Hand-over after my visit to the gait laboratory of a rehabilitation hospital.

They want to walk patients with paralysed legs through a gait stored in their own controller. They need a pneumatic lower-body exoskeleton: a corset and two leg braces, with air driving four movements in each leg (sideways, hip, knee, ankle). They take three a year, each made to one patient's cast.

- **Patient:** up to 80 kg. Stands on straight knees and leans on a walker; no lifting from a chair is asked for. Hip to knee is 420 mm, knee to ankle 412 mm. Each length must be correctable by 8 mm either way after the first fitting.
- **Gait:** steps of 350 mm, one every 3 s. Driven angles: sideways 5° each way, hip 15° back and 30° forward, knee 60°, ankle 12° up and 15° down.
- **Sitting** in it: hips 70°, knees 80°.
- **Mass** worn: 16 kg at most.
- **Supply:** filtered air at 6 bar, 24 V, and 5 V for sensors, with 9 W for everything worn. As little as possible may trail behind the patient. The controller's cable ends in a 37-pole D-sub socket, and it needs every joint's angle and the load under each foot.
- **Walker:** two round rails of 22 mm, 522 mm between centres, adjustable in height and free to float 15 mm. The brace rides on them at the hips.
- **Safety:** if air or current fails, no limb may drop, and a helper must be able to free it. Air system to ISO 4414.
- **Care:** the first patient's right leg has fragile skin and needs its pressure spread all round. Nurses must see the toes.
- **Use:** indoors, an hour a day.

They have budgeted €40,000 apiece.

We have our usual machine, sheet-metal, plastics and upholstery shops, and suppliers for castings, forgings, mouldings, heat treatment, coatings, electronics and pneumatics.

## Design

## What the air has to move

The standing leg carries the patient through the bones, so the drives only swing legs. For 80 kg I take 8 kg of thigh, 3.7 kg of shank and 1.2 kg of foot. Held straight, the leg's moment about the hip is 8 × 0.18 + 3.7 × 0.60 + 1.2 × 0.86 = 4.7 kg m. The brace adds an estimated 2.5 kg m.

The worst hip case is a straight leg 35° forward: 7.2 × 9.81 × sin 35° = 41 N m, or about 44 N m with the masses that lie in front of the tubes.

## Choices that set the layout

| Question | Taken | Rejected, and why |
|---|---|---|
| Joint drive | Double-acting cylinder on a lever | Rotary vane in the 80 × 24 mm joint: 0.55 MPa × 24 × (36² − 20²)/2 = 5.9 N m; 44 N m needs about 180 mm of width |
| Valves | On the corset's back | In the cabinet: sixteen hoses trail instead of one. Eight valves weigh only 0.4 kg |
| Valve centre | Closed, until the cylinders have check valves | Exhausting: without those, a raised limb drops when current fails |
| Outer leg tubes | Hardened steel, 1 mm wall | 6061 of the same size: 250 MPa against a yield of about 276 |
| Corset shells | Printed from the cast's form | Laminated on plaster: rivet bosses and hip pads become handwork, which the price won't bear |

## Four axes, four bores

At 0.6 MPa and 92 % efficiency a bore gives 0.552 N/mm². The weaker stroke counts.

| Axis | Bore, force | Needed | Given there |
|---|---|---|---|
| Sideways, ±8° | 40 mm, 650 N | 22 N m, leg 8° inward | 40 N m |
| Hip, 20° back to 35° forward | 38 mm, 598 N | 44 N m | 57 N m |
| Knee, 0 to 90° | 34 mm, 473 N | 13 N m, leg straight and forward | 20 N m |
| Ankle, 15° up to 20° down | 28 mm, 312 N | about 2 N m, foot swinging | 15 N m |

The needs are static. At 90 mm/s on an 81 mm arm the hip turns at 64°/s. That takes 1,134 mm² × 90 mm/s × 7 = 43 l/min of free air.

The sideways cylinder sits between corset and leg, so it is a flat capsule with only 21.6 mm inside. Its rod pushes an arm 57 mm above the tilt pin.

## Hip and knee: one joint, two duties

Both use an 80 mm housing, a hollow axle and two 40 × 52 × 7 bearings. The potentiometer sits inside the axle. The hip's pair is angular contact, back to back, because it alone takes the leg's sideways moment. At the knee a small hinge in the inner upright shares it.

An 8 mm plate hangs each limb on its axle. A hardened 6 mm pin runs in a blind groove in the plate's inner face and ends the range before the piston does, where no finger reaches.

Hip and knee cylinders both act on the knee housing, with at most 83 N m together. A 6 mm dowel at 40 mm radius passes this to the thigh tube: 2,075 N over 28.3 mm² is 73 MPa. The 22 × 1 mm tube has a section modulus of 331 mm³, hence 250 MPa, so it is hardened and tempered 42CrMo4. The knee lock still to be drawn brings 66 N m, and the hip cylinder 626 N × 0.0725 m = 45 N m: 111 N m make 98 MPa in the dowel, whose soft steel shears at about 240, and 335 MPa in the tube, which yields at about 900.

## Getting 80 kg into the floor

The shoe stands on the sole, so weight bypasses the braces. Three 2 kN load buttons lie between a ribbed upper plate and a base plate; one alone could take the 920 N of patient and brace. They work by strain gauges, as piezoceramic ones drift under a steady load, and have built-in amplifiers, as the harness has one signal core for each. Guides take shear and pull. The ribs stand 1 mm above the base plate and meet it if the sole rocks.

## Made to a cast

The corset has 3 mm shells, felt linings and an aluminium pelvic band joining the hips. Five straps on hook tape open it at the left; screwed keepers hold the right. Laces tie each leg into aluminium bands. On the right leg, padded cuffs in two hinged halves spread the pressure. The shoes are open at the toe.

## Materials and processes at three a year

The price leaves nothing for moulds or special dies.

| Pieces | Material | Process, and what it asks |
|---|---|---|
| Corset, cuff and heel shells | PA12 | Powder printing, paint; bosses built in |
| Bands, keepers, sensor and inlet brackets, hood | 5052-H32 | Laser; all but the flat keepers then rolled or folded |
| Ankle side plates | 5052-H32 | Punched, beaded, folded |
| Link, side and base plates | 7075-T6 | Laser; fitted holes drilled or milled, the link plates' stop grooves milled |
| Hip brackets and levers, tilt, knee and foot lugs, sole plates | 7075-T6 | Milled; inside radii of 4.2 or 5.2 mm |
| Housings, covers, barrels, caps | 6061-T6 | Turned; barrels honed and hard anodised |
| Outer tubes | 42CrMo4 | Drilled, then hardened and plated |
| Inner uprights | S355 | Tube bending, paint |
| Pins; hip, knee and ankle piston rods | 42CrMo4; C45 | Turned; rods ground and chromed |
| Linings; shoes; straps | Felt; leather and cork; webbing | Cut and formed |

Bearings, lined bushes, seals, valves, potentiometers, load buttons, cuff hinges and fasteners are bought.

## Air and wires

Each cylinder has one 5/3 valve and two 4 mm hoses. Five hoses run down each leg through a clip at the hip, and four of them on through one at the knee, with slack for both joints. A check valve keeps the gallery filled if the supply hose fails. A helper frees a joint with the valve's push buttons and the vent screw; once the cylinders have check valves, with their hand vents.

Coils draw 1 W. Eight at once, 0.1 W for potentiometers and amplifiers, and 6 × 5²/350 = 0.4 W for the load buttons' 350 Ω gauges make 8.5 W. Valves, hip sensors and each leg's harness have keyed plugs on the driver board, so a leg comes off whole.

## Assembly, fitting and service

1. Build the corset; add pelvic band and valve pack.
2. Bolt on side plates with their flat cylinders, then hang the hip brackets on the tilt pins.
3. Build thigh, shank and sole aside and join them downwards.
4. Leak-test the cylinders and pin them in.
5. Lay hoses and wires, zero the potentiometers, and cycle at low pressure.

Rows of holes set limb lengths for the first fitting, one step of 10 mm either way. New outer tubes are then drilled to the fitted lengths, hardened and plated. A threaded sleeve sets the hip cylinder to the thigh. The knee cylinder's barrel is 160 mm long, which leaves its fork 12.5 mm from the gland when the knee is straight; with 170 mm the shank could be only 2.5 mm shorter. The inner upright's rod screws in by 12 to 32 mm to match. Hip, knee and ankle cylinders come out by two clipped pins.

## Check against the brief

| Target | Verdict |
|---|---|
| 80 kg patient | Met for static torque and the load buttons; the soles' strength to be tested |
| 350 mm step | Met: 832 × (sin 14° + sin 13°) = 388 mm |
| One step in 3 s | To be tested |
| Driven angles | Met, but not with both legs inward: the ankles meet at about 5° each |
| Sitting, 70° and 80° | Met: 80° and 90° |
| 16 kg | Estimated at 12 to 14 kg without locks and check valves; to be weighed with them |
| 8 mm length correction | Met: thigh and shank each reach 10 mm either way, and the knee cylinder then still has 12.5 − 10 = 2.5 mm left when straight. One step can't set 8 mm exactly, so the new outer tubes are drilled to the fitted lengths |
| 24 V, 9 W; angles and foot loads | Met for angles and foot loads, as strain-gauge buttons hold their reading under a steady load. Power is 8.5 W by the sum above, to be checked with the buttons chosen. The hood's D-sub plug suits the cable: 16 coil and 14 sensor signals leave 7 of 37 poles for the supplies |
| Little trailing | Met: one air hose, one cable |
| Walker rails | Met: 23 mm bores for the 22 mm rails, 2 × (200 + 61) = 522 mm apart; they move 10 mm at full tilt, within the 15 mm of float |
| Limbs stay up; ISO 4414 | Limbs missed: trapped air holds softly and can leak, or escape from a torn hose. Each cylinder needs pilot-operated check valves at its ports, with a hand vent, as push buttons then can't free it, and a 5/3 valve that exhausts in the centre, or trapped pilot air keeps them open. The flat cylinder's walls are too thin to carry check valves, so its own go beside it on metal pipe. Holding and ISO 4414 to be tested |
| Skin, visible toes | Cuffs to be tested; toes met |
| Indoors, an hour a day | Life not shown: 600 strides an hour make 219,000 a year for each leg. Fatigue of tubes, levers and link plates must be worked out, and the seals' wear tested, before release |
| €40,000 | Not costed; served by printed shells, laser-cut sheet, bought valves and no moulds |

Limits that stay open:

- **No lifting.** On one knee bent 20°, 920 N × 0.072 m = 66 N m meets about 31 N m. The gait must keep the standing knee straight, and no joint has a lock. Each straight knee must get a spring lock for more than 66 N m, released by hand or, with the foot unloaded, by the air that bends the knee.
- **Hip beyond 35°.** The cylinder can't hold a straight leg much higher. The patient sits down with the hand vents open and the knee locks released, and the chair bears the thighs. Until then a hoist must carry the patient, whom open vents let drop.
- **Sideways drives.** The controller must tilt both legs together. Nothing in the brace stops the ankles from clashing otherwise, so the hospital must confirm this for its stored gaits.

Next:

1. Draw the locks, check valves and exhausting valves. The model that follows still lacks them, and its release waits for all three, for the fatigue sums and for the seals' wear test.
2. Settle the hoist with the hospital before anyone sits down.

design.py (build123d, millimetres) builds the pieces and their assembly, and ends with product, the parts list, where each made piece names the folder of its shop programs. Its other words: bodies: what moves as one, the first standing still; joins: how the copies of a body hold; joints: a tree, each at 0 in the pose drawn; stops: copies that meet at the end of a range; loops: pins that close a linkage; cables: drawn only; order: each copy with the way it comes from, and how far; show: about six seconds of the product at work; yearly: how many are made in a year; spec: the ratings, loads, sizes and flows of such a product; drives: what moves each axis; tools: tool points with their payload; balances: it walks, flies, swims or balances; tolerances: datums, sizes and fits that matter, by piece. Part 1 of 6:

FILE: design.py
"""Pneumatic a corset and two leg braces, each with four axes that air cylinders drive."""
from collections import defaultdict, namedtuple
from functools import cache
from math import acos, asin, atan2, copysign, cos, degrees, hypot, pi, radians, sin, tan

from build123d import *


# ---------------------------------------------------------------- skeleton
# A leg is drawn as the left one: x outward, y backward, z up. Pairs in a link's side view are (y, z).
LEFT, RIGHT = 1, -1
PELVIS_Z, HIP_X, HIP_DROP = 1024, 200, 60  # the tilt axes, and the hip axis under them
THIGH, SHANK = 420, 412
Pose = namedtuple("Pose", "tilt hip knee ankle")  # outward, forward, bent, toe up
POSE = {LEFT: Pose(2, 5.5, 18, 1), RIGHT: Pose(5.5, 1.5, 13, 14)}
RANGE = Pose((-8, 8), (-20, 80), (0, 90), (-20, 15))  # from stop to stop: the wearer can sit
HIP_STRIDE = 35  # the controller swings a hip forward as far as this; beyond it the wearer sits down, and the chair bears the thighs
PRESSURE, EFFICIENCY = 0.6, 0.92  # MPa; in mid-stride the axes give 37, 48, 35 and 19 N m
SPEED = Pose(20, 90, 150, 65)  # of the pistons, mm/s: 20, 60, 120 and 60 degrees a second
HIP_PIN = (-82, 49)  # from the hip axis
UPPER_PIN, LOWER_PIN = (-72, -13), (-43, -66)  # on the knee housing
TAIL_PIN, ANKLE_PIN = (-45, -314), (-27, -336)  # on the shank, from the knee axis
FOOT_PIN = (-89, -42)  # from the ankle axis
SHANK_X, INNER_KNEE_X, INNER_ANKLE_X = -15, -134, -117

# ---------------------------------------------------------------- fasteners
PITCH = {3: 0.5, 4: 0.7, 5: 0.8, 6: 1, 8: 1.25}
CLEAR = {3: 3.4, 4: 4.5, 5: 5.5, 6: 6.6}
SINK = {3: 6.8, 4: 9.1, 5: 11.3}  # for ISO 10642 heads
RIVET_PLAY, RUN_PLAY, FITTED = 0.1, 0.04, 5.1  # the M5 bolts that carry a limb's torque have fitted holes
CHROME, HARD_COAT = 0.04, 0.05  # what they take from the play of a running fit

# ---------------------------------------------------------------- air cylinders
Ram = namedtuple("Ram", "bore barrel skirt floor nose rod port")
HIP_RAM = Ram(bore=38, barrel=170, skirt=14, floor=9, nose=23, rod=190, port=12.5)
KNEE_RAM = Ram(bore=34, barrel=160, skirt=14, floor=9, nose=23, rod=170, port=12.5)  # short enough for a straight knee on a shank set one step shorter
ANKLE_RAM = Ram(bore=28, barrel=57, skirt=11, floor=8, nose=18, rod=57, port=0)  # its buffers end the ankle's range
BARREL_WALL, CAP_WALL, CAP_PITCH, CORD, SEAL_ROOM = 2, 1.5, 1, 1.5, 2.6
ROD_D, ROD_THREAD, PISTON_THREAD, FORK_THREAD = 8, 6, 14, 7.8
PISTON_L, LAND, CUP_ROOM, CUP_DEPTH, BAND_W, BAND_T = 17, 1.5, 3.5, 4, 4, 1.5
BUMPER_D, BUMPER_BORE, BUMPER_T = 19, 12, 1.5
OUTER_AIRWAY_R = 11  # in the ankle cylinder's caps, beyond the buffer's rim
NOSE_CONE, NOSE_D, NOSE_PORT, NOSE_ROOM = 10, 27, 6, 12
ROD_SEAL_D, ROD_SEAL_L, GLAND_RELIEF = 14, 4.2, 2
GLAND_THREAD, GLAND_L, GLAND_NECK, GLAND_D, GLAND_T, WIPER_D, WIPER_L = 16, 8, 3, 28, 4.5, 12, 3
SPIGOT_D = 17  # the ankle cylinder's plain nose
STEM_L, SLEEVE_D, SLEEVE_L, SLEEVE_THREAD, STUD_L, STUD_SHOWS = 38, 11, 38, 18, 22, 10  # stem and fork each screw into the sleeve with a stud
NIPPLE_THREAD, NIPPLE_L, SPOT_D, SPOT_DEPTH = 4, 13, 9, 0.55  # M5 hose nipples, and the flat on which their rings seal
SPANNER_HOLE, PIN_HOLE, PIN_HOLE_R, ROD_FLATS, ROD_FLATS_L = 3, 2.5, 6.5, 7, 5  # for the spanners that screw caps, pistons and rods together

# ---------------------------------------------------------------- forks and pins
Fork = namedtuple("Fork", "ball width throat neck length pin")
ROD_FORK = Fork(ball=16, width=13, throat=11, neck=11, length=19, pin=6)
KNEE_ROD_FORK = Fork(ball=16, width=13, throat=14, neck=11, length=22, pin=6)  # its throat clears the lug of a knee bent square
STEM_FORK = Fork(ball=16, width=13, throat=17.5, neck=11, length=26, pin=6)
TAIL_FORK = Fork(ball=16, width=13, throat=10, neck=12, length=14, pin=6)
KNEE_FORK = Fork(ball=26, width=15, throat=14, neck=14, length=20, pin=8)
KNEE_TONGUE = Fork(ball=24, width=6, throat=14.5, neck=14, length=20, pin=10)
OUTER_FORK = Fork(ball=26, width=13, throat=12, neck=20, length=34, pin=8)
INNER_FORK = Fork(ball=20, width=13, throat=12, neck=13, length=24, pin=8)
TONGUE, SLOT, EYE_R, BUSH_WALL = 6, 6.4, 7, 1
CLIP = {6: (5, 11, 0.7), 8: (6, 12, 0.7)}  # DIN 6799: groove, outside, thickness
PIN_HEAD, PIN_END, PLUG_L, OUTER_PLUG_L = 1.5, 1.5, 18, 76
SOCKET_HEAD_D, SOCKET_HEAD_L, SOCKET_FLOOR = 14, 8, 1.5  # the outer ankle pin's head takes the potentiometer's shaft

# ---------------------------------------------------------------- hip and knee joints
HOUSING_D, HOUSING_W, LIP, LIP_D = 80, 24, 2, 49
BEARING_BORE, BEARING_D, BEARING_W, SPACER_W = 40, 52, 7, 4
AXLE_BORE, AXLE_SHOULDER, AXLE_THREAD, AXLE_END, AXLE_PILOT, AXLE_HOLE, NUT_W = 34, 44, 39, 7, 18, 14, 3.6
COVER_T, CUP_D, CUP_BORE, POT_SEAT, CUP_FLOOR = 2.5, 32, 29, 2, 2
COVER_R, COVER_ANGLES = 33, (30, 150, 270)
LINK_Z, LINK_T, LINK_D, LINK_L, LINK_BOLTS = 12.5, 8, 80, 104, (-62, -92)
HIP_LINK_W, KNEE_LINK_W, KNEE_LINK_WAIST = 36, 30, -58
HUB_D, HUB_T, HUB_R, HUB_SINK, PILOT_L = 37, 9, 12.5, 4.2, 3
HUB_ANGLES = (45, 135, 225, 315)
STOP_R, STOP_D, STOP_L, STOP_OUT, STOP_SLOT, STOP_DEPTH = 32, 6, 24, 5, 6.6, 5.5
STOP_ANGLE = {"hip": 0, "knee": 44}  # of the pin, from the back
FOOT_R, LEVER_R, FOOT_W, ROW_Z, FOOT_END, ROOT_R = 46, 48, 22, 5.5, 7.5, 4.2  # what is screwed on a housing's rim
TOP_ROWS, LEVER_ROWS, UPPER_ROWS, LOWER_ROWS = (58, 122), (166, 192), (171, 207), (223, 259)  # degrees from the back, over the top
RIM_DOWEL_D, RIM_DOWEL_L = 6, 16  # passes a housing's torque to the hip bracket or the tube foot
LEVER_ROOT, LEVER_FLAT, LUG_FLAT, LUG_NECK = (130, 155), 18, 14, 13
HEEL_ANGLE, HEEL_COUNTERBORE = 137, 10  # the M5 screw that holds the hip lever's root down
POT_D, POT_L, POT_BUSH, POT_BUSH_L, POT_SHAFT, POT_NUT, POT_LONG, POT_SHORT = 16.5, 8.5, 7, 7, 6, 10, 30, 15
POT_PEG_R, POT_PEG_D, POT_PEG_HOLE, COUPLING_D, COUPLING_L, COUPLING_SQUEEZE = 7.2, 2, 2.2, 9, 6, 0.5

# ---------------------------------------------------------------- tilt joint and its flat cylinder
PAD_X, PLATE_T, PLATE_Y, PLATE_Z = 171, 5, 36, (-48, 69)
PLATE_BOLTS = ((-27, 24), (27, 24), (-27, -28), (27, -28))
TILT_ARM, TILT_PIN_X, TILT_PIN_D, TILT_PIN_Y, TILT_PIN_SOCKET, TILT_SLOT, TILT_SLOT_W = 57, 26, 12, (-25, 32), 7, (-3.5, 4.5), 6.05
LUG_WEB, LUG_BASE, LUG_R, LUG_EAR, LUG_PLAY, TILT_FLANGE = 9, 17, 11, 8, 0.1, 20  # the lug is a fork with a flanged bush in each ear
LUG_SCREWS = [(y, z) for y in (7.5, -7.5) for z in (11, -11)]
LUG_DOWELS, DOWEL_D, DOWEL_L = (20, -20), 5, 12
BLOCK_X, BLOCK_TOP, ARM_Y, ARM_FILLET, TILT_SET_SCREWS = 16.5, 17, 15, 5.2, (8, -8)
CRANK_X, CRANK_Z, CRANK_ROOT = (34, 40.5), (42, 38), (7, 15)  # the arm's inner and outer face: where they stand upright, and where they leave the block
CLEVIS_X, CLEVIS_Z, CLEVIS_GAP, CLEVIS_FLOOR, CLEVIS_SCREW = 19.5, (44, 71), 10.6, 47, 10.2
CLEVIS_RELIEF = (2.3, 16)  # depth and width: clears the flat cylinder's boss when the leg tilts outward
EAR_X, EAR_R, EAR_W, SOCKET_CHEEK_T, SOCKET_CHEEK_H = 47, 6, 12, 5, 13
SOCKET_X, SOCKET_D, SOCKET_WALL, SOCKET_L, SOCKET_FRONT = 61, 15, 1, 80, 23
RAIL_D, RAIL_WALL, RAIL_L, RAIL_FRONT, RAIL_CLIPS, WORM_CLIP = 25, 1, 72, 23, (-17, 38), (9, 0.6)  # the larger tube, and its two clips: width, thickness
DISC = Ram(bore=40, barrel=21.6, skirt=9, floor=2.5, nose=4.7, rod=10, port=16)  # its room, walls, rod boss, rod and the radius of its ports
DISC_D, DISC_FLAT, DISC_RIM, DISC_SEAM, DISC_RELIEF = 70, 42, (3.5, 18), 0.3, 1.6
DISC_NECK_D, DISC_NECK, DISC_SPIGOT, DISC_BOSS_D, DISC_TAIL = 22, 5, 16, 15, 27
DISC_BUSH_L, DISC_LIP = 4, 0.6  # the rod's bush in the boss, and the wall on each side of its O-ring
DISC_PISTON, DISC_PISTON_GROOVE, DISC_CORD_ROOM, DISC_HUB_D, DISC_HUB = 4, 37.5, 2, 16, 0.5
BANJO_AXIS, BANJO_REACH = 3.5, 22
INLET_AT, INLET_SCREWS, INLET_ARM, INLET_W, INLET_BODY, INLET_PLUG = (76, -35), ((17, -41), (29, -41)), 11, 22, (14, 12), 22  # the air line's coupling, behind the right hip
TILT_POT_Y, TILT_POT_SCREWS, BRACKET_T, BRACKET_W = 39, ((30, 10), (30, -10)), 1.5, 18

# ---------------------------------------------------------------- thigh and shank, heights from the knee axis
THIGH_TUBE_D, SHANK_TUBE_D, INNER_D, TUBE_WALL, INNER_WALL = 22, 20, 12, 1, 1.5
PLUG_PLAY = 0.2  # of the plugs and cores in the hardened outer tubes
LENGTH_STEP = 10  # thigh and shank can each be set one step longer or shorter
THIGH_STEPS = SHANK_STEPS = (-1, 0, 1)
THIGH_TUBE, SHANK_TUBE = (50, 290), (-49, OUTER_FORK.length + LENGTH_STEP - SHANK)
MAST_TOP, MAST_STEPS, MAST_BORE, MAST_FLAT, MAST_HOLE = 370, ((36, 70), (32, 130), (27, 146)), 52, 60, 10  # the thigh's socket
MAST_BOLTS, MAST_SPOT, COLLAR_D, COLLAR_L = (272, 252), (10, 2), 30, 22
PLUG_TOP, PLUG_RIVETS = 80, (58, 72)
TAG_L, TAG_PITCH, TAG_Z, SOCKET_TAG_Z = 52, 44, 126, 342
SADDLE_Z, SADDLE_W = (-104, -52), 16
SHANK_SLEEVE_D, SHANK_SLEEVE_Z, SHANK_BOLTS = 26, (-340, -300), (-310, -330)
UPPER_CORE, CUFF_CORE_L = (-100, SHANK_TUBE[0]), 12  # in the outer tubes, for the screws' threads
LEAN, KINK_Z, KINK_R, INNER_TOP, HINGE_RIVET = 5, 48, 48, 186, 29
KNURL_D, KNURL_Z, KNURL_SPIGOT, KNURL_RIVET, KNURL_THREAD = 16, (-315, -275), 20, -262, 33
INNER_ROD_D, INNER_ROD_Z, INNER_ROD_THREADS = 10, -331, (11, 38)
CUFF_T, CUFF_FRONT, CUFF_MARGIN, LONG_SPACER, SHORT_SPACER, SPACER, SPACER_SEAT = 2, -17, 16, 9, 2.5, (14, 14), 2
WEDGE, WEDGE_GAP, WEDGE_SEAT, WEDGE_PITCH, UPRIGHT_SCREWS = (10, 84), 2.9, 1.5, 17, (20, 22, 25)  # between a band and its leaning upright
Cuff = namedtuple("Cuff", "screws tube_x tube_d spacer back row")  # row: the screws through the upright, in pitches from the band's middle
THIGH_CUFF = Cuff((89, 164), 0, THIGH_TUBE_D, LONG_SPACER, 14, (-2, -1, 0, 1, 2))
SHANK_CUFF = Cuff((-196, -121), SHANK_X, SHANK_TUBE_D, SHORT_SPACER, 13, (-2, 0, 2))
LACING_Z, LACING_Y, LACING_RING, LACING_CLIP, LACE_W, LACE_T = (38, 0, -38), -11.5, (22, 2.5), (8, 8.5, 1.6), 6, 1.2  # three rings on each edge of a band
# The right leg's two cuffs. rows: z, half width, depth behind and in front of the seam at y; low: the front and rear edge; high: the outer and inner edge;
# hinges: their heights; pad: how far over the lower edge it begins
Shell = namedtuple("Shell", "cuff rows y low high hinges pad")
THIGH_SHELL = Shell(THIGH_CUFF, ((80, 43, 72.5, 40), (130, 45.5, 72.5, 42), (180, 49, 72.5, 44), (230, 52, 76, 45), (285, 53, 80, 46)), -8, (86, 104), (272, 226), (108, 205), 5)
SHANK_SHELL = Shell(SHANK_CUFF, ((-175, 34, 68, 27), (-135, 34.5, 68, 28), (-105, 36, 68, 29), (-65, 40, 70, 32), (-25, 47, 73, 35)), -16, (-165, -165), (-35, -35), (-139, -59), 2)
SHELL_T, SHELL_SEAM, PAD_MARGIN = 2.5, 1, 13
HINGE, HINGE_LIFT, HINGE_RIVETS, KNUCKLE_D, HINGE_PIN_D = (28, 28, 1.5), 0.5, (9, 8.5), 4.6, 2

# ---------------------------------------------------------------- foot, from the ankle axis
SOLE_Z, SOLE_COVER, SOLE_T, SOLE_GAP, BASE_T, MIDSOLE_T, TREAD_T = -72, 3, 3, 10, 2.5, 6, 2
SOLE_HEEL, SOLE_TOE, BASE_TOE, SOLE_WAIST, SOLE_EDGES = 52, -244, -230, -54, (-112, -20)
SOLE_OUTER = ((-4, -76), (7, -104), (8, -150), (1, -200), (-18, -234))
SOLE_INNER = ((-74, -235), (-96, -206), (-104, -160), (-107, -105))
CHEEK_T, CHEEK_R, CHEEK_BASE, CHEEK_FLANGE, CHEEK_SCREWS, CHEEK_EYE, CHEEK_FLANKS = 3, 4, (-50, 30), 22, (-43, -21, 1, 23), 10, (122, 254)
BEAD, BEAD_H, BEAD_END, BEADS = (20, 4), 1.5, 62, ((40, 13), (30, -13), (20, 26))  # embossed in each ankle plate: how far below the pivot they end; length, and place forward
ANKLE_POT_X, ANKLE_POT_STEP, ANKLE_POT_SCREWS = 9, -34, (-46, -56)
FOOT_LUG_L, FOOT_LUG_W, FOOT_LUG_SCREWS, FOOT_LUG_Y = 34, 11, 9, -106
SENSORS, SENSOR_D, BUTTON_D = ((-66, 26), (-22, -165), (-78, -165)), 20, 8
# The ribs under the sole plate: their outline, where it leaves the sole's edge, and the pockets between them
RIB_H, RIB_R, POCKET_FLOOR = 9, 4.2, 2
RIBS = ((20, 32), (-43.5, 32), (-43.5, -52), (20, -52), (20, -125), (-5, -125), (-5, -181), (-94, -181), (-94, -120), (-88.5, -52), (-88.5, 32), (-130, 32), (-130, 70), (20, 70))
POCKETS = (((-47.5, 46), (-84.5, 46), (-84.5, -51), (-47.5, -51)),
           ((-47.5, -56), (-84.5, -56), (-90, -125), (-90, -177), (-66, -177), (-66, -168), (-47.5, -168)),
           ((-43.5, -62), (-27, -62), (-9, -92), (-9, -104), (-43.5, -104)),
           ((-43.5, -108), (-11, -108), (-9, -177), (-34, -177), (-34, -168), (-43.5, -168)))
GUIDES, GUIDE_D, GUIDE_BORE, GUIDE_HEAD, GUIDE_PLAY, LUG_SCREW_SINK = ((-36, 38), (-95, 38), (-50, -175)), 7, 4.2, (10, 1), 0.1, 3
# The strap anchors on the sole's edges: the middle of their two screws, and the way they look. The first two carry rings, the others webbing.
ANCHORS = ((1, -137, 0), (-98, -142, 183), (-13, -73, 25), (-100, -97, 181))
ANCHOR_T, ANCHOR_W, ANCHOR_FOOT, ANCHOR_H, ANCHOR_SCREW, ANCHOR_EYE = 3, 18, 12, 24, 4.5, 15.5
RING_D, RING_STRAP_W, RING_STRAP_T, RING_STRAP_L, ANCHOR_STRAP_W = 24, 13, 1.5, (8, 21), 16  # the ring's strap: behind and in front of its rivet
PAD_D, LEATHER = 48, 2
SANDAL_AT, TOE_OUT, TOE_UP, HEEL_LIFT = (-66, 10), 5, 5, 4.5
SANDAL_L, HEEL_R, FLARE, CORK_T, SANDAL_H, HEEL_FRONT = 202, 30, 4.3, 15, 72, 20
# A quarter is rolled over the instep and under the foot. rear, toe: its edges along the fold, at the fold, half way and at the end; way: up or down
Fold = namedtuple("Fold", "height slope radius turn flap rear toe way")
INSTEP = Fold(height=47, slope=9, radius=30, turn=60, flap=18, rear=(22, 28, 50), toe=(178, 158, 140), way=1)
TUCK = Fold(height=18, slope=0, radius=16, turn=85, flap=0, rear=(66, 76, 86), toe=(177, 187, 195), way=-1)
EYELETS, EYELET_D, EYELET_EDGE, COLLAR_Z = (66, 83, 100, 117), 3, 8, (46, 89)
COUNTER_T, COUNTER_FLOOR, COUNTER_EDGE = 2.5, -40, ((-22, 60), (-33, 39), (-56, 23), (-88, 15))  # the heel shell: where its floor ends, and its wings' edge
PIVOT_T, PIVOT_EYE, PIVOT_W, PIVOT_RIVETS, PIVOT_PLAY = 2, 24, 14, (-34, -47), 0.2

# ---------------------------------------------------------------- corset, heights from the tilt axes
# rows: z, half width, depth behind, depth in front
BACK_ROWS = ((-60, 169, 112, 98), (-10, 160, 109, 90), (25, 148, 104, 90), (60, 138, 100, 96), (90, 137, 97, 97),
             (130, 143, 95, 97), (180, 156, 95, 98), (240, 168, 94, 96), (290, 167, 89, 90), (350, 156, 81, 81))
FRONT_ROWS = ((-95, 131, 100, 100), (-50, 132, 100, 100), (-10, 131, 99, 99), (25, 130, 95, 95), (60, 129, 91, 91),
              (90, 129, 89, 89), (130, 135, 89, 89), (180, 148, 90, 90), (240, 160, 88, 88), (295, 160, 83, 83))
FULLNESS, CORSET_T, SEAM, FRONT_GAP, FRONT_SIDE = 2.5, 3, 1, 26, -14
BACK_Z = (-42, 337)
BACK_EDGE = ((67, 337), (49, 317), (27, 264), (0, 240), (-28, 240), (-42, 226), (-47, 180), (-50, 130), (-53, 85),
             (-60, 45), (-62, 5), (-58, -20), (-46, -38), (-26, -42))
BACK_SLOTS = ((-33, 33, 56, 288), (52, 80, 120, 288))  # the gap over the spine, and a slot beside it: from, to, low, high
FRONT_Z, FRONT_ARCH = (-86, 291), 460  # the top edge arches with this radius
FRONT_TOP = ((-76, 293), (-60, 281), (-44, 267), (-28, 249), (FRONT_SIDE, 215))
FRONT_BOTTOM = ((FRONT_GAP, -86), (44, -83), (66, -70), (98, -53), (135, -49))
WINDOW = ((82, 248), (56, 230), (46, 185), (54, 147), (77, 132), (104, 138), (126, 172), (131, 213), (114, 242))
BINDING_D, BINDING_OUT, SANDAL_BINDING_D = 7, 2, 6
FELT = 3
# A panel of felt: the way it is drawn over the cast, the box that it is trimmed to, and the wall that it lies under
Lining = namedtuple("Lining", "rows pull low high wall", defaults=(CORSET_T,))
LINING_SEAM = 82
LININGS = {"flank": Lining(BACK_ROWS, "+X", (LINING_SEAM + 1, -30, -39), (180, 120, 234)), "loin": Lining(BACK_ROWS, "+Y", (34, 40, -40), (LINING_SEAM, 120, 119)),
           "blade": Lining(BACK_ROWS, "+Y", (33.5, 40, 120), (51.5, 120, 288)), "belly": Lining(FRONT_ROWS, "-Y", (28, -110, -48), (100, -30, 128))}
SPINE_LINING, NAPE_LINING = Lining(BACK_ROWS, "+Y", (-33, 40, -40), (33, 120, 55)), Lining(BACK_ROWS, "+Y", (-100, 40, 289), (100, 120, 334))
SHEET, GRIP, BOSS_D, SHELL_HOLE = 1.5, 6, 12, 3.3  # a rivet's hole in a painted shell
FRONT_PLATE, FRONT_PLATE_AT = (118, 70), (-102, -45)
FRONT_RIVETS = ((34, 26), (34, -1), (34, -28), (52, 8), (52, -15))
BRIDGE, REAR_BRIDGE_AT, BRIDGE_RIVETS = (118, 32), (90, 315), ((36, 8), (36, -8), (52, 0))
# The chest bridge: where it lies and how it leans; half its flat middle, and the angle and radius to which its wings are rolled back
CHEST_AT, CHEST_LEAN, CHEST_FLAT, CHEST_ROLL = (-89, 266), 5, 6, (7, 180)
CHEST_EDGES, CHEST_RIVETS = ((22, (61, 17)), (-19, (47, -21))), ((39, 11), (36, -13), (47, -2))  # each edge: its height in the middle, and its end
KEEPER, KEEPER_PITCH, KEEPER_LIFT = (44, 22), 30, 2.5
KEEPER_WRAP = (24, (-32, 15), 12)  # the right ones curl round the bound edge
KEEPERS = ((-62, -16), (-53, 114), (-49, 200))  # on the back shell's front edge
STRAP_W, STRAP_T, STRAP_END, HOOK_T, WASHER = 24, 2, 9, 1.5, (9, 3.2, 0.8)  # the straps are loop webbing, and close on hook tape
KEEPER_INSERT = (5, 6)
SHOULDER_AT, SHOULDER_SLANT, SHOULDER_SLOPE, SHOULDER_R, SHOULDER_DROP = (71, -86, 271), 23, 31, (10, 28), 54
SHOULDER_PAD_Y, SHOULDER_PAD_AT, SHOULDER_HOOKS = 85, 45, 36  # the flat on the back shell, how far up the strap it lies, and its hook tape
GIRDLE_T, GIRDLE_W, GIRDLE_Y, GIRDLE_R, GIRDLE_BOLT_X = 3, 40, 116, 80, 70  # the pelvic band
GIRDLE_Z, GIRDLE_EDGE = PLATE_BOLTS[0][1], 0.3

# ---------------------------------------------------------------- valves and their driver on the back
PANEL_EDGE, PANEL_WINDOW = ((44, 64), (44, 43), (113, 43), (113, 5), (95, -52)), (0, 14, (62, 84, 10))  # half the outline
PANEL_T, PANEL_Z, RELIEF_AT = 3, GIRDLE_Z + 28, (88, -36)
MANIFOLD, MANIFOLD_AT, GALLERY_D, GALLERY_Z, INLET_X, OUTLET_Z = (66, 32, 16), (80, 25), 6, 8, -25.5, 5
VALVE_PITCH, VALVE_PORT, VALVE_PORT_Y, VALVE_SCREW_Y, VALVE_SCREW_L = 11, 3, 7, 13, 25
VALVE_BODY, VALVE_COIL, VALVE_SOCKET = (10, 36, 21), (10, 27, 17), (8, 6, 6)
VALVE_PLACES = [3 + VALVE_PITCH * (k - 1.5) for k in range(4)]
G_EIGHTH, G_EIGHTH_PITCH = 9.728, 0.907
BOARD, BOARD_T, BOARD_HOLES, BOARD_Y, BOARD_LIFT, HOOD_LIFT = (84, 84), 1.6, 37, 20, 8, 25
BOARD_CORNER, HEADER_X, CONTROL_HEADER_Y = 3, 37, -34
VALVE_HEADERS, POT_HEADERS, LEG_HEADER = (28.5, 19.5, 10.5, 1.5), ((HEADER_X, -9), (30, -11)), (HEADER_X, -23.5)
SUPPLY_VOLTS, COIL_OHMS = 24, 576
HOOD_T, HOOD_W, HOOD_Y = 1, 90, (-54, 64)
SUB_FLANGE, SUB_SHELL, SUB_PITCH, JACK_L = (69.3, 12.5, 0.9), (55.4, 8.4, 6), 63.5, 5  # D-sub, 37 poles
HOSE_D, WIRE_D = 4, 2


# ================================================================ features that many pieces share
ABOVE, BELOW = (Align.CENTER, Align.CENTER, Align.MIN), (Align.CENTER, Align.CENTER, Align.MAX)
UP, DOWN = (0, 0, 1), (0, 0, -1)
OVER = Rot(180, 0, 0)
SIDE_VIEW = Location(Plane.YZ)  # x backward, y up, z outward
BACK_VIEW = Location(Plane((0, 0, 0), (-1, 0, 0), (0, 1, 0)))  # y up, z backward

# at: the mouth; along: the way in; depth: of the full diameter; tap: the thread's depth; sink: the countersink's diameter
Bore = namedtuple("Bore", "at along d depth tap sink ream pitch", defaults=(0, 0, False, 0))


def polar(radius, angle):
    return radius * cos(radians(angle)), radius * sin(radians(angle))


def facing(at, way):
    """A place at a point, with its z along a direction."""
    return Location(Plane(at, z_dir=way))


def lift(z):
    return Pos(0, 0, z)


def core_size(hole):
    """The drill for a hole: the core of its thread, if it has one."""
    return round((hole.d - (hole.pitch or PITCH[hole.d])) * 20) / 20 if hole.tap else hole.d


def half_section(*corners):
    """Half the section of a turned piece, from corners (diameter, z) or (diameter, z, chamfer)."""
    points, outline = [Vector(corner[0] / 2, corner[1]) for corner in corners], []
    for k, (corner, point) in enumerate(zip(corners, points)):
        neighbours = (points[k - 1], points[(k + 1) % len(points)])
        outline += [point + (n - point).normalized() * corner[2] for n in neighbours] if len(corner) > 2 else [point]
    with BuildSketch(Plane.XZ) as section:
        Polygon(*outline, align=None)
    return section.sketch


def turned(*corners):
    with BuildPart() as piece:
        revolve(half_section(*corners), Axis.Z)
    return piece.part


def ring(outside, bore, length, edge=0, low=0):
    edge = (edge,) if edge else ()
    return turned((bore, low), (outside, low, *edge), (outside, low + length, *edge), (bore, low + length))


def drilled(holes):
    """What drills, taps and countersinks take out."""
    cutters = []
    for hole in holes:
        core = core_size(hole)
        mouth = [(hole.sink, 0.5), (hole.sink, 0), (hole.d, (hole.d - hole.sink) / 2)] if hole.sink else [(hole.d, 0.5)]
        thread = [(hole.d, -hole.tap), (core, -hole.tap)] if 0 < hole.tap < hole.depth else []
        floor = [(hole.d if hole.tap >= hole.depth else core, -hole.depth), (0, -hole.depth - 0.3 * core)]
        cutters.append(facing(hole.at, -Vector(hole.along)) * turned((0, 0.5), *mouth, *thread, *floor))
    return cutters


def tapped(at, along, size, length, **more):
    """A blind thread for a screw that goes in by this length."""
    pitch = PITCH[size]
    return Bore(at, along, size, length + 3 * pitch + 0.2, length + 1.5 * pitch, **more)


def tapped_through(at, along, size, wall):
    return Bore(at, along, size, wall + 3.5 * PITCH[size], wall + 2 * PITCH[size])


def across(x, z, d, length, **more):
    """A hole along -x through a tube or rod."""
    return Bore((x, 0, z), (-1, 0, 0), d, length + 1, **more)


def strip_places(path, thickness):
    """Where each straight and each bend (angle, inner radius) of a strip begins. It starts along x with its underside on z = 0."""
    places = [Location()]
    for step in path:
        if isinstance(step, tuple):
            angle, inner = step
            centre = inner + thickness if angle > 0 else -inner
            places.append(places[-1] * Pos(0, 0, centre) * Rot(0, -angle, 0) * Pos(0, 0, -centre))
        else:
            places.append(places[-1] * Pos(step, 0, 0))
    return places


def strip_section(path, thickness):
    places = strip_places(path, thickness)

    def spot(place, height):
        point = (place * Pos(0, 0, height)).position
        return point.X, point.Z

    with BuildSketch(Plane.XZ) as section:
        with BuildLine():
            for step, start, end in zip(path, places, places[1:]):
                for height in (0, thickness):
                    if isinstance(step, tuple):
                        middle = start * strip_places([(step[0] / 2, step[1])], thickness)[1]
                        ThreePointArc(spot(start, height), spot(middle, height), spot(end, height))
                    else:
                        Line(spot(start, height), spot(end, height))
            for place in (places[0], places[-1]):
                Line(spot(place, 0), spot(place, thickness))
        make_face()
    return section.sketch


# holes: (straight, along it, across, size); a size is a diameter, or the length, width and corner of a slot
Strip = namedtuple("Strip", "path thickness width holes corner")


def strip_holes(strip):
    places = strip_places(strip.path, strip.thickness)
    return [places[k] * Pos(along, side, 0) for k, along, side, _ in strip.holes]


def opening(size):
    with BuildSketch() as hole:
        if isinstance(size, tuple):
            RectangleRounded(*size)
        else:
            Circle(size / 2)
    return hole.sketch


def bent(strip, edge=0):
    """A strip of sheet, bent along its length, with holes and rounded ends. edge: how far its outline is broken with the scraper."""
    places = strip_places(strip.path, strip.thickness)
    with BuildPart() as piece:
        extrude(strip_section(strip.path, strip.thickness), strip.width / 2, both=True)
        if strip.corner:
            tips = [(end * Pos(0, side * strip.width / 2, strip.thickness / 2)).position for end in (places[0], places[-1]) for side in (1, -1)]
            fillet([piece.edges().sort_by_distance(tip)[0] for tip in tips], strip.corner)
        if edge:
            chamfer(piece.edges().filter_by(lambda e: round(e.length, 2) not in (strip.thickness, strip.width)), edge)
        for place, hole in zip(strip_holes(strip), strip.holes):
            extrude(place * opening(hole[3]), strip.thickness + 0.5, both=True, mode=Mode.SUBTRACT)
    return piece.part


def plate(size, thickness, corner, holes):
    """A flat plate with rounded corners; holes: (x, y, size)."""
    with BuildPart() as piece:
        with BuildSketch():
            RectangleRounded(*size, corner)
            for x, y, hole in holes:
                with Locations((x, y)):
                    add(opening(hole), mode=Mode.SUBTRACT)
        extrude(amount=thickness)
    return piece.part


def mirrored(place, about=Plane.YZ):
    """The same place on the other side, for a piece that is symmetric about that plane of its own."""
    def image(*point):
        twin = Vector(point) - about.z_dir * 2 * (Vector(point) - about.origin).dot(about.z_dir)
        x, y, z = (place * Pos(twin)).position
        return Vector(-x, y, z)

    origin = image(0, 0, 0)
    return Location(Plane(origin, image(1, 0, 0) - origin, image(0, 0, 1) - origin))


def other_hand(left, about=Plane.YZ):
    with BuildPart() as piece:
        add(left)
        mirror(about=about, mode=Mode.REPLACE)
    return piece.part


def piping(points, d):
    """A padded edge binding of round section."""
    with BuildPart() as piece:
        with BuildLine():
            line = Spline(*points)
        with BuildSketch(Plane(line @ 0, z_dir=line % 0)):
            Circle(d / 2)
        sweep(path=line)
    return piece.part


# ================================================================ standard parts
def screw(head, size, length, top, key, depth):
    """head: the corners of its section from the axis round to the shank."""
    with BuildPart() as piece:
        revolve(half_section(*head, (size, -length, 0.1 * size), (0, -length)), Axis.Z)
        with BuildSketch(Plane.XY.offset(top)):
            RegularPolygon(key / 2, 6, major_radius=False)
        extrude(amount=-depth, mode=Mode.SUBTRACT)
    return piece.part


def make_button_screw(size, length):  # ISO 7380
    d, h = {3: 5.7, 4: 7.6, 5: 9.5, 6: 10.5}[size], 0.55 * size
    head = (0, h), (0.42 * d, h), (0.72 * d, 0.74 * h), (0.91 * d, 0.4 * h), (d, 0.15 * h), (d, 0), (size, 0)
    return screw(head, size, length, h, {3: 2, 4: 2.5, 5: 3, 6: 4}[size], 0.6 * h)


def make_sunk_screw(size, length):  # ISO 10642
    d = 2.24 * size
    return screw([(0, 0), (d, 0), (size, (size - d) / 2)], size, length, 0, {3: 2, 4: 2.5, 5: 3}[size], 0.44 * size)


def make_cap_screw(size, length):  # ISO 4762
    d = 1.75 * size
    return screw([(0, size), (d, size, 0.1 * size), (d, 0), (size, 0)], size, length, size, 0.75 * size, 0.55 * size)


def make_set_screw(size, length):  # ISO 4026
    return screw([(0, 0), (size, 0)], size, length, 0, size / 2, 0.5 * size)


def make_tapping_screw(size, length):  # ISO 7049
    return turned((0, 2.4), (3.6, 2.4), (5.5, 1.4), (5.5, 0), (size, 0), (size, 2.3 - length), (0.6, -length), (0, -length))


def make_dowel(d, length):  # ISO 8734
    return turned((0, 0), (d - 0.64, 0), (d, 1.2), (d, length, 0.3), (0, length))


def make_cap_nut():  # DIN 1587, M3
    with BuildPart() as nut:
        add(hexagon(5.5, 3, 2.4))
        with BuildSketch(Plane.XZ):
            with BuildLine():
                Polyline((0, 6), (0, 3.6), (1.5, 3.6), (1.5, 2.4), (2.6, 2.4), (2.6, 3.4))
                RadiusArc((0, 6), (2.6, 3.4), 2.6)
            make_face()
        revolve(axis=Axis.Z)
    return nut.part


def make_screw_plug():  # DIN 908, G1/8
    return screw([(0, 3), (14, 3, 0.4), (14, 0), (G_EIGHTH, 0)], G_EIGHTH, 8, 3, 5, 5)


def make_insert():
    """Two knurled lands, drawn as they sit in the nylon."""
    waist = [(INSERT_D, -3), (INSERT_D - 0.8, -3), (INSERT_D - 0.8, -5), (INSERT_D, -5)]
    return turned((6, 0), (INSERT_D, 0), *waist, (INSERT_D, -INSERT_L, 0.4), (6, -INSERT_L))


def hexagon(flats, bore, height):
    bevel = min(0.1 * flats, height / 3)
    with BuildPart() as piece:
        with BuildSketch():
            RegularPolygon(flats / 2, 6, major_radius=False)
            Circle(bore / 2, mode=Mode.SUBTRACT)
        extrude(amount=height)
        revolve(half_section((0, 0), (1.2 * flats, 0, bevel), (1.2 * flats, height, bevel), (0, height)), Axis.Z, mode=Mode.INTERSECT)
    return piece.part


def make_rivet(size, grip):
    d, h = 1.75 * size, 0.6 * size
    with BuildPart() as piece:
        with BuildSketch(Plane.XZ):
            with BuildLine():
                RadiusArc((0, h), (d / 2, 0), (d * d / 4 + h * h) / (2 * h))
                Polyline((d / 2, 0), (size / 2, 0), (size / 2, -grip), (d / 2, -grip))
                RadiusArc((d / 2, -grip), (0, -grip - h), (d * d / 4 + h * h) / (2 * h))
                Line((0, -grip - h), (0, h))
            make_face()
        revolve(axis=Axis.Z)
    return piece.part


def make_e_clip(shaft):  # DIN 6799
    groove, outside, thickness = CLIP[shaft]
    with BuildPart() as piece:
        with BuildSketch():
            Circle(outside / 2)
            Circle(groove / 2, mode=Mode.SUBTRACT)
            Rectangle(outside, 0.82 * groove, align=(Align.MIN, Align.CENTER), mode=Mode.SUBTRACT)
        extrude(amount=thickness)
    return piece.part


def make_o_ring(bore, cord=CORD):
    with BuildPart() as piece:
        Torus((bore + cord) / 2, cord / 2)
    return piece.part


def make_cup_seal(inner, outer, height):
    """A U-cup with its heel on z = 0; the lips stand out as they do before fitting."""
    middle, lip = (inner + outer) / 2, 0.6
    return turned((inner + 0.2, 0), (outer - 0.4, 0), (outer + lip, 0.85 * height), (outer - 1.4, height), (middle, 0.5 * height),
                  (inner + 1.4, height), (inner - lip, 0.85 * height))


def make_bush(bore, length):
    return ring(bore + 2 * BUSH_WALL, bore, length, 0.3)


def make_tilt_bush():
    """Its flange's back is z = 0."""
    d = TILT_PIN_D + 2 * BUSH_WALL
    return turned((TILT_PIN_D, -LUG_EAR), (d, -LUG_EAR, 0.3), (d, 0), (TILT_FLANGE, 0), (TILT_FLANGE, BUSH_WALL), (TILT_PIN_D, BUSH_WALL, 0.3))


def make_bearing_inner():
    return turned((BEARING_BORE, 0, 0.3), (44.2, 0), (44.2, BEARING_W), (BEARING_BORE, BEARING_W, 0.3))


def make_bearing_outer():
    """With its two shields."""
    return turned((47.8, 0), (BEARING_D, 0, 0.3), (BEARING_D, BEARING_W, 0.3), (47.8, BEARING_W), (47.8, BEARING_W - 0.4),
                  (44.3, BEARING_W - 0.4), (44.3, 0.4), (47.8, 0.4))


def make_nipple(thread=5, flats=7, depth=NIPPLE_THREAD, height=NIPPLE_L, bore=2):
    """A straight hose nipple with its cap nut."""
    with BuildPart() as piece:
        revolve(half_section((bore, -depth), (thread, -depth, 0.3), (thread, 0), (0.8 * flats, 0), (0.8 * flats, height, 0.5), (bore, height)), Axis.Z)
        for z, h in ((0, 0.22 * height), (0.34 * height, 0.5 * height)):
            with BuildSketch(Plane.XY.offset(z)):
                RegularPolygon(flats / 2, 6, major_radius=False)
                Circle(bore / 2, mode=Mode.SUBTRACT)
            extrude(amount=h)
    return piece.part


def make_banjo():
    """A hollow M3 screw through a swivelling eye, whose hose leaves along y."""
    with BuildPart() as banjo:
        revolve(half_section((0, 6), (1.6, 6), (1.6, -DISC.floor), (3, -DISC.floor, 0.3), (3, 0), (6, 0), (6, 6.5), (5, 6.5), (5, 8, 0.4), (0, 8)), Axis.Z)
        with Locations(facing((0, 0, BANJO_AXIS), (0, 1, 0))):
            add(turned((0, 1.5), (3, 1.5), (3, BANJO_REACH - 9), (5.5, BANJO_REACH - 8), (5.5, BANJO_REACH, 0.5), (0, BANJO_REACH)))
            Cylinder(0.75, BANJO_REACH, align=ABOVE, mode=Mode.SUBTRACT)
    return banjo.part


def make_vent():
    """A bleed screw with a knurled head, in a G1/8 body."""
    with BuildPart() as vent:
        revolve(half_section((3, -6), (G_EIGHTH, -6, 0.5), (G_EIGHTH, 0), (9, 0), (9, 9), (5, 9), (5, 12), (12, 12, 0.5), (12, 17, 0.5), (0, 17), (0, 0), (3, 0)), Axis.Z)
        with BuildSketch():
            RegularPolygon(6.5, 6, major_radius=False)
        extrude(amount=5)
    return vent.part


def make_standoff(length):
    with BuildPart() as piece:
        with BuildSketch():
            RegularPolygon(5.5 / 2, 6, major_radius=False)
        extrude(amount=length)
        Cylinder(1.5, 6, align=BELOW)
        with Locations((0, 0, length)):
            Cylinder(1.5, min(6, length - 1), align=BELOW, mode=Mode.SUBTRACT)
    return piece.part


def make_pot_body():
    """Its panel's back is z = 0; a peg keeps it from turning, and its lead leaves through a moulded sleeve."""
    with BuildPart() as piece:
        revolve(half_section((0, -POT_L - 3), (4, -POT_L - 3), (5, -POT_L), (POT_D, -POT_L, 0.8), (POT_D, 0), (POT_BUSH, 0), (POT_BUSH, POT_BUSH_L),
                             (POT_SHAFT + 0.1, POT_BUSH_L), (POT_SHAFT + 0.1, -2), (0, -2)), Axis.Z)
        with Locations((0, POT_PEG_R)):
            Cylinder(POT_PEG_D / 2, BRACKET_T, align=ABOVE)
    return piece.part


def make_pot_shaft(length):
    """Splined beyond the bush."""
    with BuildPart() as shaft:
        revolve(half_section((0, -1.9), (POT_SHAFT, -1.9), (POT_SHAFT, length, 0.4), (0, length)), Axis.Z)
        with BuildSketch(Plane.XY.offset(length)):
            with PolarLocations(POT_SHAFT / 2, 18):
                Rectangle(0.5, 0.5, rotation=45)
        extrude(amount=-0.45 * length, mode=Mode.SUBTRACT)
    return shaft.part


def make_coupling():
    """Rubber tube, squeezed between a potentiometer's splines and the bore that turns it; it gives where the two are off centre."""
    return ring(COUPLING_D + COUPLING_SQUEEZE, POT_SHAFT - COUPLING_SQUEEZE, COUPLING_L)


VALVE_SOCKET_AT = (0, VALVE_BODY[1] / 2 + VALVE_COIL[1] - 7, (VALVE_BODY[2] + VALVE_COIL[2]) / 2)


def make_valve():
    """On its gasket, with the supply in the middle; on top are two exhaust throttles, each coil's push button and a keyed socket."""
    (_, length, height), coil_top = VALVE_BODY, VALVE_SOCKET_AT[2]
    with BuildPart() as valve:
        Box(*VALVE_BODY, align=ABOVE)
        with Locations(*[(0, side * (length + VALVE_COIL[1]) / 2, coil_top) for side in (1, -1)]):
            Box(*VALVE_COIL, align=BELOW)
        with Locations(*[(0, side * 5, height) for side in (1, -1)]):
            Cylinder(3, 6, align=ABOVE)
        with Locations(*[(0, side * (length / 2 + 5), coil_top) for side in (1, -1)]):
            Cylinder(1.5, 1.5, align=ABOVE)
        with Locations(VALVE_SOCKET_AT):
            Box(*VALVE_SOCKET, align=ABOVE)
        with GridLocations(0, VALVE_PORT_Y, 1, 3):
            Cylinder(VALVE_PORT / 2, 5, align=ABOVE, mode=Mode.SUBTRACT)
        with GridLocations(0, 2 * VALVE_SCREW_Y, 1, 2):
            Cylinder(1.6, height, align=ABOVE, mode=Mode.SUBTRACT)
    return valve.part


def make_connector():
    """Its flange's front is z = 0, its length lies along y."""
    (length, width, thickness), (shell_l, shell_w, shell_h) = SUB_FLANGE, SUB_SHELL
    with BuildPart() as connector:
        with Locations((0, 0, -thickness)):
            add(plate((width, length), thickness, 1, [(0, side * SUB_PITCH / 2, 3.1) for side in (1, -1)]))
        extrude(opening((shell_w, shell_l, 2.5)), shell_h)
        extrude(opening((shell_w + 1.5, shell_l, 2.5)), -8)
        extrude(Plane.XY.offset(shell_h) * opening((shell_w - 0.8, shell_l - 0.8, 2.1)), 0.5 - shell_h, mode=Mode.SUBTRACT)
    return connector.part


SENSOR_H = SOLE_GAP + SOLE_T - POCKET_FLOOR


def make_force_sensor():
    """A load button above, an M4 thread below."""
    return turned((4, 0), (SENSOR_D, 0, 0.5), (SENSOR_D, SENSOR_H - 1.5, 0.5), (BUTTON_D, SENSOR_H - 1.5), (BUTTON_D, SENSOR_H, 0.5), (0, SENSOR_H), (0, 6), (4, 6))


def make_strap_ring():
    with BuildPart() as piece:
        Torus((RING_D - ANCHOR_T) / 2, ANCHOR_T / 2)
    return piece.part


def tag_screws(z):
    return z - TAG_PITCH / 2, z + TAG_PITCH / 2


def make_tag_strip():
    with BuildPart() as piece:
        Box(10, TAG_L, 2, align=ABOVE)
        with Locations((0, 0, 2)):
            with GridLocations(0, 4.6, 1, 8):
                Box(8, 0.8, 5, align=ABOVE)
        with GridLocations(0, TAG_PITCH, 1, 2):
            Cylinder(CLEAR[3] / 2, 10, mode=Mode.SUBTRACT)
    return piece.part


Clip = namedtuple("Clip", "bundle wall width legs leg_width reach tail hole")
HOSE_CLIP, WIRE_CLIP = Clip(16, 2.3, 12, 1.6, 12, 16, 6, 5.3), Clip(6, 1.2, 10, 2.4, 10, 11, 5, 3.4)


def clip_centre(clip):
    return clip.reach, 0, clip.bundle / 2 + clip.wall


def make_clip(clip):
    """A P-clip, drawn shut and in one with its lining: its screw stands at the origin, its loop lies along y"""
    loop = facing(clip_centre(clip), (0, 1, 0))
    with BuildPart() as piece:
        with Locations((-clip.tail, 0, 0)):
            Box(clip.tail + clip.reach - 1, clip.leg_width, clip.legs, align=(Align.MIN, Align.CENTER, Align.MIN))
        with Locations(loop):
            Cylinder(clip.bundle / 2 + clip.wall, clip.width)
            Cylinder(clip.bundle / 2, clip.width, mode=Mode.SUBTRACT)
        Cylinder(clip.hole / 2, 3 * clip.legs, mode=Mode.SUBTRACT)
    return piece.part


# ================================================================ air cylinders
# Along z toward the rod; z = 0 is the blind cap's floor, on which the barrel stands.
# Each cap is first run home on its own barrel and fork and marked; its port is then cut at the mark, so that it looks the way it is drawn.
def barrel_d(ram):
    return ram.bore + 2 * BARREL_WALL


def cap_d(ram):
    return barrel_d(ram) + 2 * CAP_WALL


def make_barrel(ram):
    """Cylinder tube; each end has a fine thread and a nose for the cap's O-ring."""
    d, nose, end = barrel_d(ram), barrel_d(ram) - 2.2, ram.barrel
    return turned((ram.bore, 0, 0.3), (nose, 0, 0.3), (nose, SEAL_ROOM), (d, SEAL_ROOM, 0.6), (d, end - SEAL_ROOM, 0.6), (nose, end - SEAL_ROOM),
                  (nose, end, 0.3), (ram.bore, end, 0.3))


def cap_skirt(ram, way):
    """From the floor round the O-ring's groove and the thread to the skirt's outer edge."""
    d = barrel_d(ram)
    return (d + 0.2, 0), (d + 0.2, way * SEAL_ROOM), (d, way * SEAL_ROOM), (d, way * ram.skirt), (cap_d(ram), way * ram.skirt, 0.3)

def side_port(ram, z, reach):
    """An M5 port in the rim, and its airway."""
    at = (cap_d(ram) / 2 - SPOT_DEPTH, 0, z)
    return [tapped(at, (-1, 0, 0), 5, NIPPLE_THREAD), Bore(at, (-1, 0, 0), 2, at[0] - reach)]


def spot_face(hole, d=SPOT_D, depth=0):
    return facing(hole.at, -Vector(hole.along)) * turned((0, -depth), (d, -depth), (d, 2), (0, 2))


def ported(holes):
    """A port in a round rim is spot-faced."""
    return [*drilled(holes), *[spot_face(holes[0])] * (holes[0].along != UP)]


def spanner_holes(ram, z):
    return [Bore((0, side * cap_d(ram) / 2, z), (0, -side, 0), SPANNER_HOLE, SPANNER_HOLE) for side in (1, -1)]


def outer_airway(ram, way):
    """From the floor into the side port, so that the air reaches a piston that rests on its buffer."""
    return Bore((OUTER_AIRWAY_R, 0, 0), way, 2, ram.floor / 2)


def blind_cap_holes(ram):
    if ram.port:
        return [tapped_through((ram.port, 0, -ram.floor), UP, 5, ram.floor), *spanner_holes(ram, -ram.floor / 2)]
    airway = 6.5
    return [*side_port(ram, -ram.floor / 2, airway), Bore((airway, 0, 0), DOWN, 2, ram.floor / 2 + 0.5), outer_airway(ram, DOWN), *spanner_holes(ram, -ram.floor / 2)]


def make_blind_cap(ram):
    with BuildPart() as cap:
        revolve(half_section((ROD_THREAD, 0), *cap_skirt(ram, 1), (cap_d(ram), -ram.floor, 0.8), (ROD_THREAD, -ram.floor)), Axis.Z)
        add(ported(blind_cap_holes(ram)), mode=Mode.SUBTRACT)
    return cap.part


def nose_cap_holes(ram):
    z = ram.floor / 2 if ram is ANKLE_RAM else NOSE_PORT
    return [*side_port(ram, z, NOSE_ROOM / 2 - 1), *[outer_airway(ram, UP)] * (ram is ANKLE_RAM), *spanner_holes(ram, z)]


def rod_seal_z(ram):
    return ram.nose - GLAND_L - ROD_SEAL_L


def make_nose_cap(ram):
    """z = 0 is its floor. The gland closes the rod seal's pocket."""
    seal, gland = rod_seal_z(ram), ram.nose - GLAND_L
    with BuildPart() as cap:
        revolve(half_section((NOSE_ROOM, 0), *cap_skirt(ram, -1), (cap_d(ram), ram.nose - NOSE_CONE), (NOSE_D, ram.nose), (GLAND_THREAD, ram.nose),
                             (GLAND_THREAD, gland + GLAND_RELIEF), (GLAND_THREAD + 0.2, gland + GLAND_RELIEF), (GLAND_THREAD + 0.2, gland), (ROD_SEAL_D, gland),
                             (ROD_SEAL_D, seal), (ROD_D + 0.5, seal), (ROD_D + 0.5, seal - 2), (NOSE_ROOM, seal - 2)), Axis.Z)
        add(ported(nose_cap_holes(ram)), mode=Mode.SUBTRACT)
    return cap.part


ANKLE_SEAL_Z, ANKLE_BUSH_L = 8, 6


def make_ankle_nose_cap():
    """Its plain nose holds an O-ring and the rod's bush."""
    ram, seat, hole, groove = ANKLE_RAM, ROD_D + 2 * BUSH_WALL, ROD_D + 0.2, ROD_D + 2.4
    with BuildPart() as cap:
        revolve(half_section((NOSE_ROOM, 0), *cap_skirt(ram, -1), (cap_d(ram), ram.floor, 0.8), (SPIGOT_D + 2, ram.floor), (SPIGOT_D - 1, ram.nose),
                             (seat, ram.nose, 0.3), (seat, ram.nose - ANKLE_BUSH_L), (hole, ram.nose - ANKLE_BUSH_L), (hole, ANKLE_SEAL_Z + 2),
                             (groove, ANKLE_SEAL_Z + 2), (groove, ANKLE_SEAL_Z), (hole, ANKLE_SEAL_Z), (hole, ANKLE_SEAL_Z - 2), (NOSE_ROOM, ANKLE_SEAL_Z - 2)), Axis.Z)
        add(ported(nose_cap_holes(ram)), mode=Mode.SUBTRACT)
    return cap.part


def make_gland():
    """The rod's bronze bearing, with a knurled head and a pocket for the wiper."""
    head, top, neck = GLAND_L + GLAND_NECK, GLAND_L + GLAND_NECK + GLAND_T, GLAND_THREAD - 1.6
    return turned((ROD_D, 0, 0.3), (GLAND_THREAD, 0, 0.7), (GLAND_THREAD, GLAND_L - 0.5), (neck, GLAND_L - 0.5), (neck, head), (GLAND_D, head, 0.6),
                  (GLAND_D, top, 0.6), (WIPER_D, top), (WIPER_D, top - WIPER_L), (ROD_D, top - WIPER_L))


def make_wiper():
    return turned((ROD_D + 1, 0), (WIPER_D, 0), (WIPER_D, WIPER_L), (ROD_D + 1.4, WIPER_L), (ROD_D - 0.5, WIPER_L - 0.2))


CUP_Z, BAND_Z = (LAND, PISTON_L - LAND - CUP_ROOM), (PISTON_L - BAND_W) / 2
PISTON_GROOVES = (CUP_Z[0], CUP_ROOM, CUP_DEPTH), (BAND_Z, BAND_W, BAND_T), (CUP_Z[1], CUP_ROOM, CUP_DEPTH)
PISTON_HOLES = [Bore((side * PIN_HOLE_R, 0, 0), UP, PIN_HOLE, 3) for side in (1, -1)]


def make_piston(ram):
    """Two cup seals, back to back, and a wear band between them."""
    d, flank = ram.bore - 0.6, []
    for z, width, depth in PISTON_GROOVES:
        flank += [(d, z), (ram.bore - 2 * depth, z), (ram.bore - 2 * depth, z + width), (d, z + width)]
    with BuildPart() as piston:
        revolve(half_section((ROD_THREAD, 0), (d, 0, 0.4), *flank, (d, PISTON_L, 0.4), (ROD_THREAD, PISTON_L)), Axis.Z)
        add(drilled(PISTON_HOLES), mode=Mode.SUBTRACT)
    return piston.part


def make_piston_seal(ram):
    return make_cup_seal(ram.bore - 2 * CUP_DEPTH, ram.bore, CUP_ROOM - 0.3)


def make_cap_ring(ram):
    return make_o_ring(barrel_d(ram) - 2.5)


def make_wear_band(ram):
    return ring(ram.bore - 0.1, ram.bore - 2 * BAND_T, BAND_W - 0.1)


def threaded_rod(d, length, size, low, high):
    """A rod with a shouldered thread at each end; z = 0 is the lower shoulder."""
    relief, neck, edge = 1.6 * PITCH[size], size - 1.4 * PITCH[size], 0.7 * PITCH[size]
    return turned((0, -low), (size, -low, edge), (size, -relief), (neck, -relief), (neck, 0), (d, 0, 0.3), (d, length, 0.3), (neck, length),
                  (neck, length + relief), (size, length + relief), (size, length + high, edge), (0, length + high))


def flatted_rod(d, length, low, high, flats):
    """flats: where its two spanner flats end, above its lower shoulder."""
    with BuildPart() as rod:
        add(threaded_rod(d, length, ROD_THREAD, low, high))
        with Locations(*[(side * ROD_FLATS, 0, flats) for side in (1, -1)]):
            Box(ROD_FLATS, 2 * d, ROD_FLATS_L, align=BELOW, mode=Mode.SUBTRACT)
    return rod.part


def make_rod(ram):
    """Its flats lie next to the piston, where they never reach a seal, wiper or bush"""
    return flatted_rod(ROD_D - RUN_PLAY - CHROME, ram.rod, PISTON_THREAD, FORK_THREAD, ROD_FLATS_L)


def make_bumper():
    return ring(BUMPER_D, BUMPER_BORE, BUMPER_T)


def make_stem():
    return flatted_rod(ROD_D, STEM_L, HIP_RAM.floor - 0.5, STUD_L, STEM_L)


def make_stem_sleeve():
    """Sets the hip cylinder's length to the thigh's, by half a step at each end; two thin nuts lock it."""
    return turned((ROD_THREAD, 0), (SLEEVE_D, 0, 0.5), (SLEEVE_D, SLEEVE_L, 0.5), (ROD_THREAD, SLEEVE_L), (ROD_THREAD, SLEEVE_L - SLEEVE_THREAD),
                  (ROD_THREAD - 1, SLEEVE_L - SLEEVE_THREAD), (ROD_THREAD - 1, SLEEVE_THREAD), (ROD_THREAD, SLEEVE_THREAD))
